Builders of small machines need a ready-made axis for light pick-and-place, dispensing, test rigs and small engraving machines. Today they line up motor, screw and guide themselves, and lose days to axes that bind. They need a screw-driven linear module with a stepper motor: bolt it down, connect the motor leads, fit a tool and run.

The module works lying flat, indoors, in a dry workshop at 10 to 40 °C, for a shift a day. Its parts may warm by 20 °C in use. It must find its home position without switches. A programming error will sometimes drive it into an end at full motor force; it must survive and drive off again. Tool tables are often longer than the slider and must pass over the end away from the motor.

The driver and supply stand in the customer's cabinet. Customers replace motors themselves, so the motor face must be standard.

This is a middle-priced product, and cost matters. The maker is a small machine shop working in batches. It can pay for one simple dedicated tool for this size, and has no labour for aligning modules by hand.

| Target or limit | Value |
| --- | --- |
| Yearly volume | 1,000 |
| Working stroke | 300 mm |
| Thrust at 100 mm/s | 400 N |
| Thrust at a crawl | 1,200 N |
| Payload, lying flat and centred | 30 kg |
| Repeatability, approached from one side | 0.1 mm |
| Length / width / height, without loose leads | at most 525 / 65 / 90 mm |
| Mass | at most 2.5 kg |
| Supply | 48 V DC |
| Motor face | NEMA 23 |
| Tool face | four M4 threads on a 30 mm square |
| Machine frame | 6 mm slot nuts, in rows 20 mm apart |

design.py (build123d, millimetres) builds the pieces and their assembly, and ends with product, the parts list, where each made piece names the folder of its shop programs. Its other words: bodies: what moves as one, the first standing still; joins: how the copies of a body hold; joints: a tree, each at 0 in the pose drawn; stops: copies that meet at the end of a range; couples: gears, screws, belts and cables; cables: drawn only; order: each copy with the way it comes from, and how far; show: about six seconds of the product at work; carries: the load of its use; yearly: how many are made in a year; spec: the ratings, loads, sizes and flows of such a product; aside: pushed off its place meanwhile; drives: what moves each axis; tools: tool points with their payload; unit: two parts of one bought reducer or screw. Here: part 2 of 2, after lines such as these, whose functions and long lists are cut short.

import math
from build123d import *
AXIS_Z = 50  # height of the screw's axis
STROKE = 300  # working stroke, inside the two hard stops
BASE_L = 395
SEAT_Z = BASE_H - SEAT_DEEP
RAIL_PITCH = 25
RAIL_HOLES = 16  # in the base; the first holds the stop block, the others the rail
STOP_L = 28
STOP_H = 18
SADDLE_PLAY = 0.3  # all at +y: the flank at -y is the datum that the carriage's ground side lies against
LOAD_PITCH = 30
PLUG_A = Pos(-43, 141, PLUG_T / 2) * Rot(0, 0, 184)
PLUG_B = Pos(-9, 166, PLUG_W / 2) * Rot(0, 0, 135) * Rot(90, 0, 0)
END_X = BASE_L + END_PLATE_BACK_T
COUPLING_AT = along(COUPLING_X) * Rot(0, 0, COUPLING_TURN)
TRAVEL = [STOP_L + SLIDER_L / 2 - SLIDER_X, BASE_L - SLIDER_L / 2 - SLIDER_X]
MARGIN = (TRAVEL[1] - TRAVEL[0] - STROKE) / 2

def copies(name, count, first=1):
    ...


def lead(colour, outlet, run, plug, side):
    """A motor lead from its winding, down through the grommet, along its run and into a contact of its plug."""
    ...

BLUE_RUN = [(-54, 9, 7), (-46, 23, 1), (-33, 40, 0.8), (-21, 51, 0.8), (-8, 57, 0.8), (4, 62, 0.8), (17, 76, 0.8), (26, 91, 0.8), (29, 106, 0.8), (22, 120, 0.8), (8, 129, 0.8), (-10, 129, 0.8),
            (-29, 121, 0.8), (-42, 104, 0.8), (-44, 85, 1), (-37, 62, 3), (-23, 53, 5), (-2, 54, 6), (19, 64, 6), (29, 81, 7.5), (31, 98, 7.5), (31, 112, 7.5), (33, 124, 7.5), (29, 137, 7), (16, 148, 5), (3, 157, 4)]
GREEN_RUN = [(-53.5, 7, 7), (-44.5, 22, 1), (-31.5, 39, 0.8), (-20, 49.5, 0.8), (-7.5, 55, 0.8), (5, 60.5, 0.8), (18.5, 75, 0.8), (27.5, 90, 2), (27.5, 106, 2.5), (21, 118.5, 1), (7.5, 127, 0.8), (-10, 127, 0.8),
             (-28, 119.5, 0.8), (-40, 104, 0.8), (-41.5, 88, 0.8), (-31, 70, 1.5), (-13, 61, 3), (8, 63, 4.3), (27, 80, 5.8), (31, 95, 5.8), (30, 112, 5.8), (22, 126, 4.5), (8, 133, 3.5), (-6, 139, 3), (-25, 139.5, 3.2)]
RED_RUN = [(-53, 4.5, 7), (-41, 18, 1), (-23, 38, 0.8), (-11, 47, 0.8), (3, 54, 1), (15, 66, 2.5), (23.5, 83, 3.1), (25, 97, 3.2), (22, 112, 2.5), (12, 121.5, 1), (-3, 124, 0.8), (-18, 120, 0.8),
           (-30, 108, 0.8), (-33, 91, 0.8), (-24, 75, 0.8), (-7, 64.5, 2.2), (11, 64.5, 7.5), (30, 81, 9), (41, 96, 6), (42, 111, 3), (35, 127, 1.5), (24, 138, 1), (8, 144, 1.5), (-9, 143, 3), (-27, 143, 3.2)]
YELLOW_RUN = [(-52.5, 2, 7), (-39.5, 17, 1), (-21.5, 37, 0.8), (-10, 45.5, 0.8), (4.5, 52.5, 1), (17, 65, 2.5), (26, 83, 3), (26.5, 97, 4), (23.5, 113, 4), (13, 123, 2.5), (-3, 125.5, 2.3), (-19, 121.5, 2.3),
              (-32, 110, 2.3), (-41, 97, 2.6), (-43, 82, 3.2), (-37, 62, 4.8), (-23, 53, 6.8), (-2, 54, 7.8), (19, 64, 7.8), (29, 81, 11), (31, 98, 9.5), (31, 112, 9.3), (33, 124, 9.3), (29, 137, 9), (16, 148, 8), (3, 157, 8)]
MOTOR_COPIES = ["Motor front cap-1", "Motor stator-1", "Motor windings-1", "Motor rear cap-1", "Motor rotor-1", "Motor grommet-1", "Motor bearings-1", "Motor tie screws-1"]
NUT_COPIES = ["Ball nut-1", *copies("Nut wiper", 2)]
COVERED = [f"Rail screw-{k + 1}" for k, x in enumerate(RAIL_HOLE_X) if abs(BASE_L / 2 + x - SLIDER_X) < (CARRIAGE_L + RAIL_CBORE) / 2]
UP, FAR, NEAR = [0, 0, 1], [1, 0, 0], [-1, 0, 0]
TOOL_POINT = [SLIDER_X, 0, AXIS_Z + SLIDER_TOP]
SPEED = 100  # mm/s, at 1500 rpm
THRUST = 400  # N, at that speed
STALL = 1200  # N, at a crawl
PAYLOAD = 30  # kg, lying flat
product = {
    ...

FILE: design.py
    # Supply: one rail, 48 V 3 A, to a two-phase microstepping driver set to 2.9 A peak; both stand in the machine's cabinet, whose stop button cuts them.
    # Phase A (0.9 ohm, 2.8 A): red and green leads, AWG 22, to plug 1. Phase B: yellow and blue leads to plug 2. The plugs bear 9 A.
    # The axis runs in open loop: it has no brake, encoder, limit switch or fan, and no cable moves.
    "cables": [lead("blue", 3, BLUE_RUN, PLUG_B, -1), lead("green", 2, GREEN_RUN, PLUG_A, 1), lead("red", 1, RED_RUN, PLUG_A, -1), lead("yellow", 0, YELLOW_RUN, PLUG_B, 1)],
    "order": [
        {"put": ["Base-1"]},
        {"group": "motor end", "steps": [
            {"put": ["Motor plate-1"]},
            {"put": copies("Dowel", 2), "from": FAR, "travel": 15},
        ]},
        {"put": ["@motor end"], "from": NEAR, "travel": 15},
        {"put": copies("Plate screw", 2), "from": NEAR, "travel": 30},
        {"put": ["Stop block-1"], "from": UP, "travel": 20},
        {"put": ["Rail-1", "Carriage-1"], "from": UP, "travel": 20},
        {"put": [name for name in copies("Rail screw", RAIL_HOLES) if name not in COVERED], "from": UP, "travel": 25},
        {"put": COVERED, "from": UP, "travel": 25, "aside": {"Carriage-1": [-3 * RAIL_PITCH, 0, 0]}},
        {"put": ["Slider-1"], "path": [[0, -SADDLE_PLAY / 2, 0], [0, 0, 20]]},  # set down, pushed against its datum flank, and held there for the screws
        {"put": copies("Slider screw", 4), "from": UP, "travel": 45},
        {"group": "ball screw", "steps": [
            {"put": ["Ball screw-1", *NUT_COPIES]},
            {"put": ["Nut key-1"], "from": [0, 1, 0], "travel": 10},
        ]},
        {"put": ["@ball screw"], "from": FAR, "travel": BASE_L},
        {"put": ["Nut cover-1"], "from": FAR, "travel": 150},
        {"put": copies("Cover screw", 4), "from": FAR, "travel": 15},
        {"group": "thrust end", "steps": [
            {"put": ["End plate-1"]},
            {"put": copies("Dowel", 2, 3), "from": NEAR, "travel": 15},
            {"put": ["Shim-1"], "from": FAR, "travel": 15},
            {"put": ["Bearing outer ring-1", "Bearing inner ring-1"], "from": FAR, "travel": 15},
            {"put": ["Bearing retainer-1"], "from": FAR, "travel": 10},
            {"put": copies("Retainer screw", 4), "from": FAR, "travel": 15},
        ]},
        {"put": ["@thrust end"], "from": FAR, "travel": 25},
        {"put": copies("Plate screw", 2, 3), "from": FAR, "travel": 30},
        {"put": ["Washer-1"], "from": FAR, "travel": 15},
        {"put": ["Tail screw-1"], "from": FAR, "travel": 20},  # tightened against a clamp on the bare drive end
        {"put": ["Coupling-1", "Coupling disc-1"], "from": NEAR, "travel": 40},  # through the motor's seat
        {"put": MOTOR_COPIES, "from": NEAR, "travel": 30},
        {"put": copies("Motor screw", 4), "from": NEAR, "travel": 70},
        {"put": copies("Clamp screw", 2), "from": list(Plane(COUPLING_AT).y_dir), "travel": 40},  # they come with the coupling; tightened last, they leave its disc flat
        {"put": ["Plug housing-1", *copies("Plug contact", 2)], "from": UP, "travel": 20},
        {"put": ["Plug housing-2", *copies("Plug contact", 2, 3)], "from": UP, "travel": 20},
    ],
    "show": [
        {"move": {"travel": TRAVEL[1] - MARGIN}, "seconds": 1.1, "steady": True},
        {"move": {"travel": TRAVEL[0] + MARGIN}, "seconds": STROKE / SPEED, "steady": True},
        {"move": {"travel": 0}, "seconds": 2, "steady": True},
    ],
    "spec": {
        "grams": 2100,
        "volts": 48,
        "mates": [["Motor plate-1", "NEMA 23"], ["Slider-1", f"holes {LOAD_PITCH}"]],
        "loads": [{"on": "Slider-1", "newtons": THRUST, "way": way, "at": TOOL_POINT} for way in (FAR, NEAR)]
                 + [{"on": "Stop block-1", "newtons": STALL, "way": NEAR, "at": [STOP_L, 0, SEAT_Z + STOP_H - 2]},
                    {"on": "End plate-1", "newtons": STALL, "way": FAR, "at": [END_X, 0, AXIS_Z]}],
    },
    "carries": [{"on": ["Slider-1"], "newtons": 10 * PAYLOAD}],
}
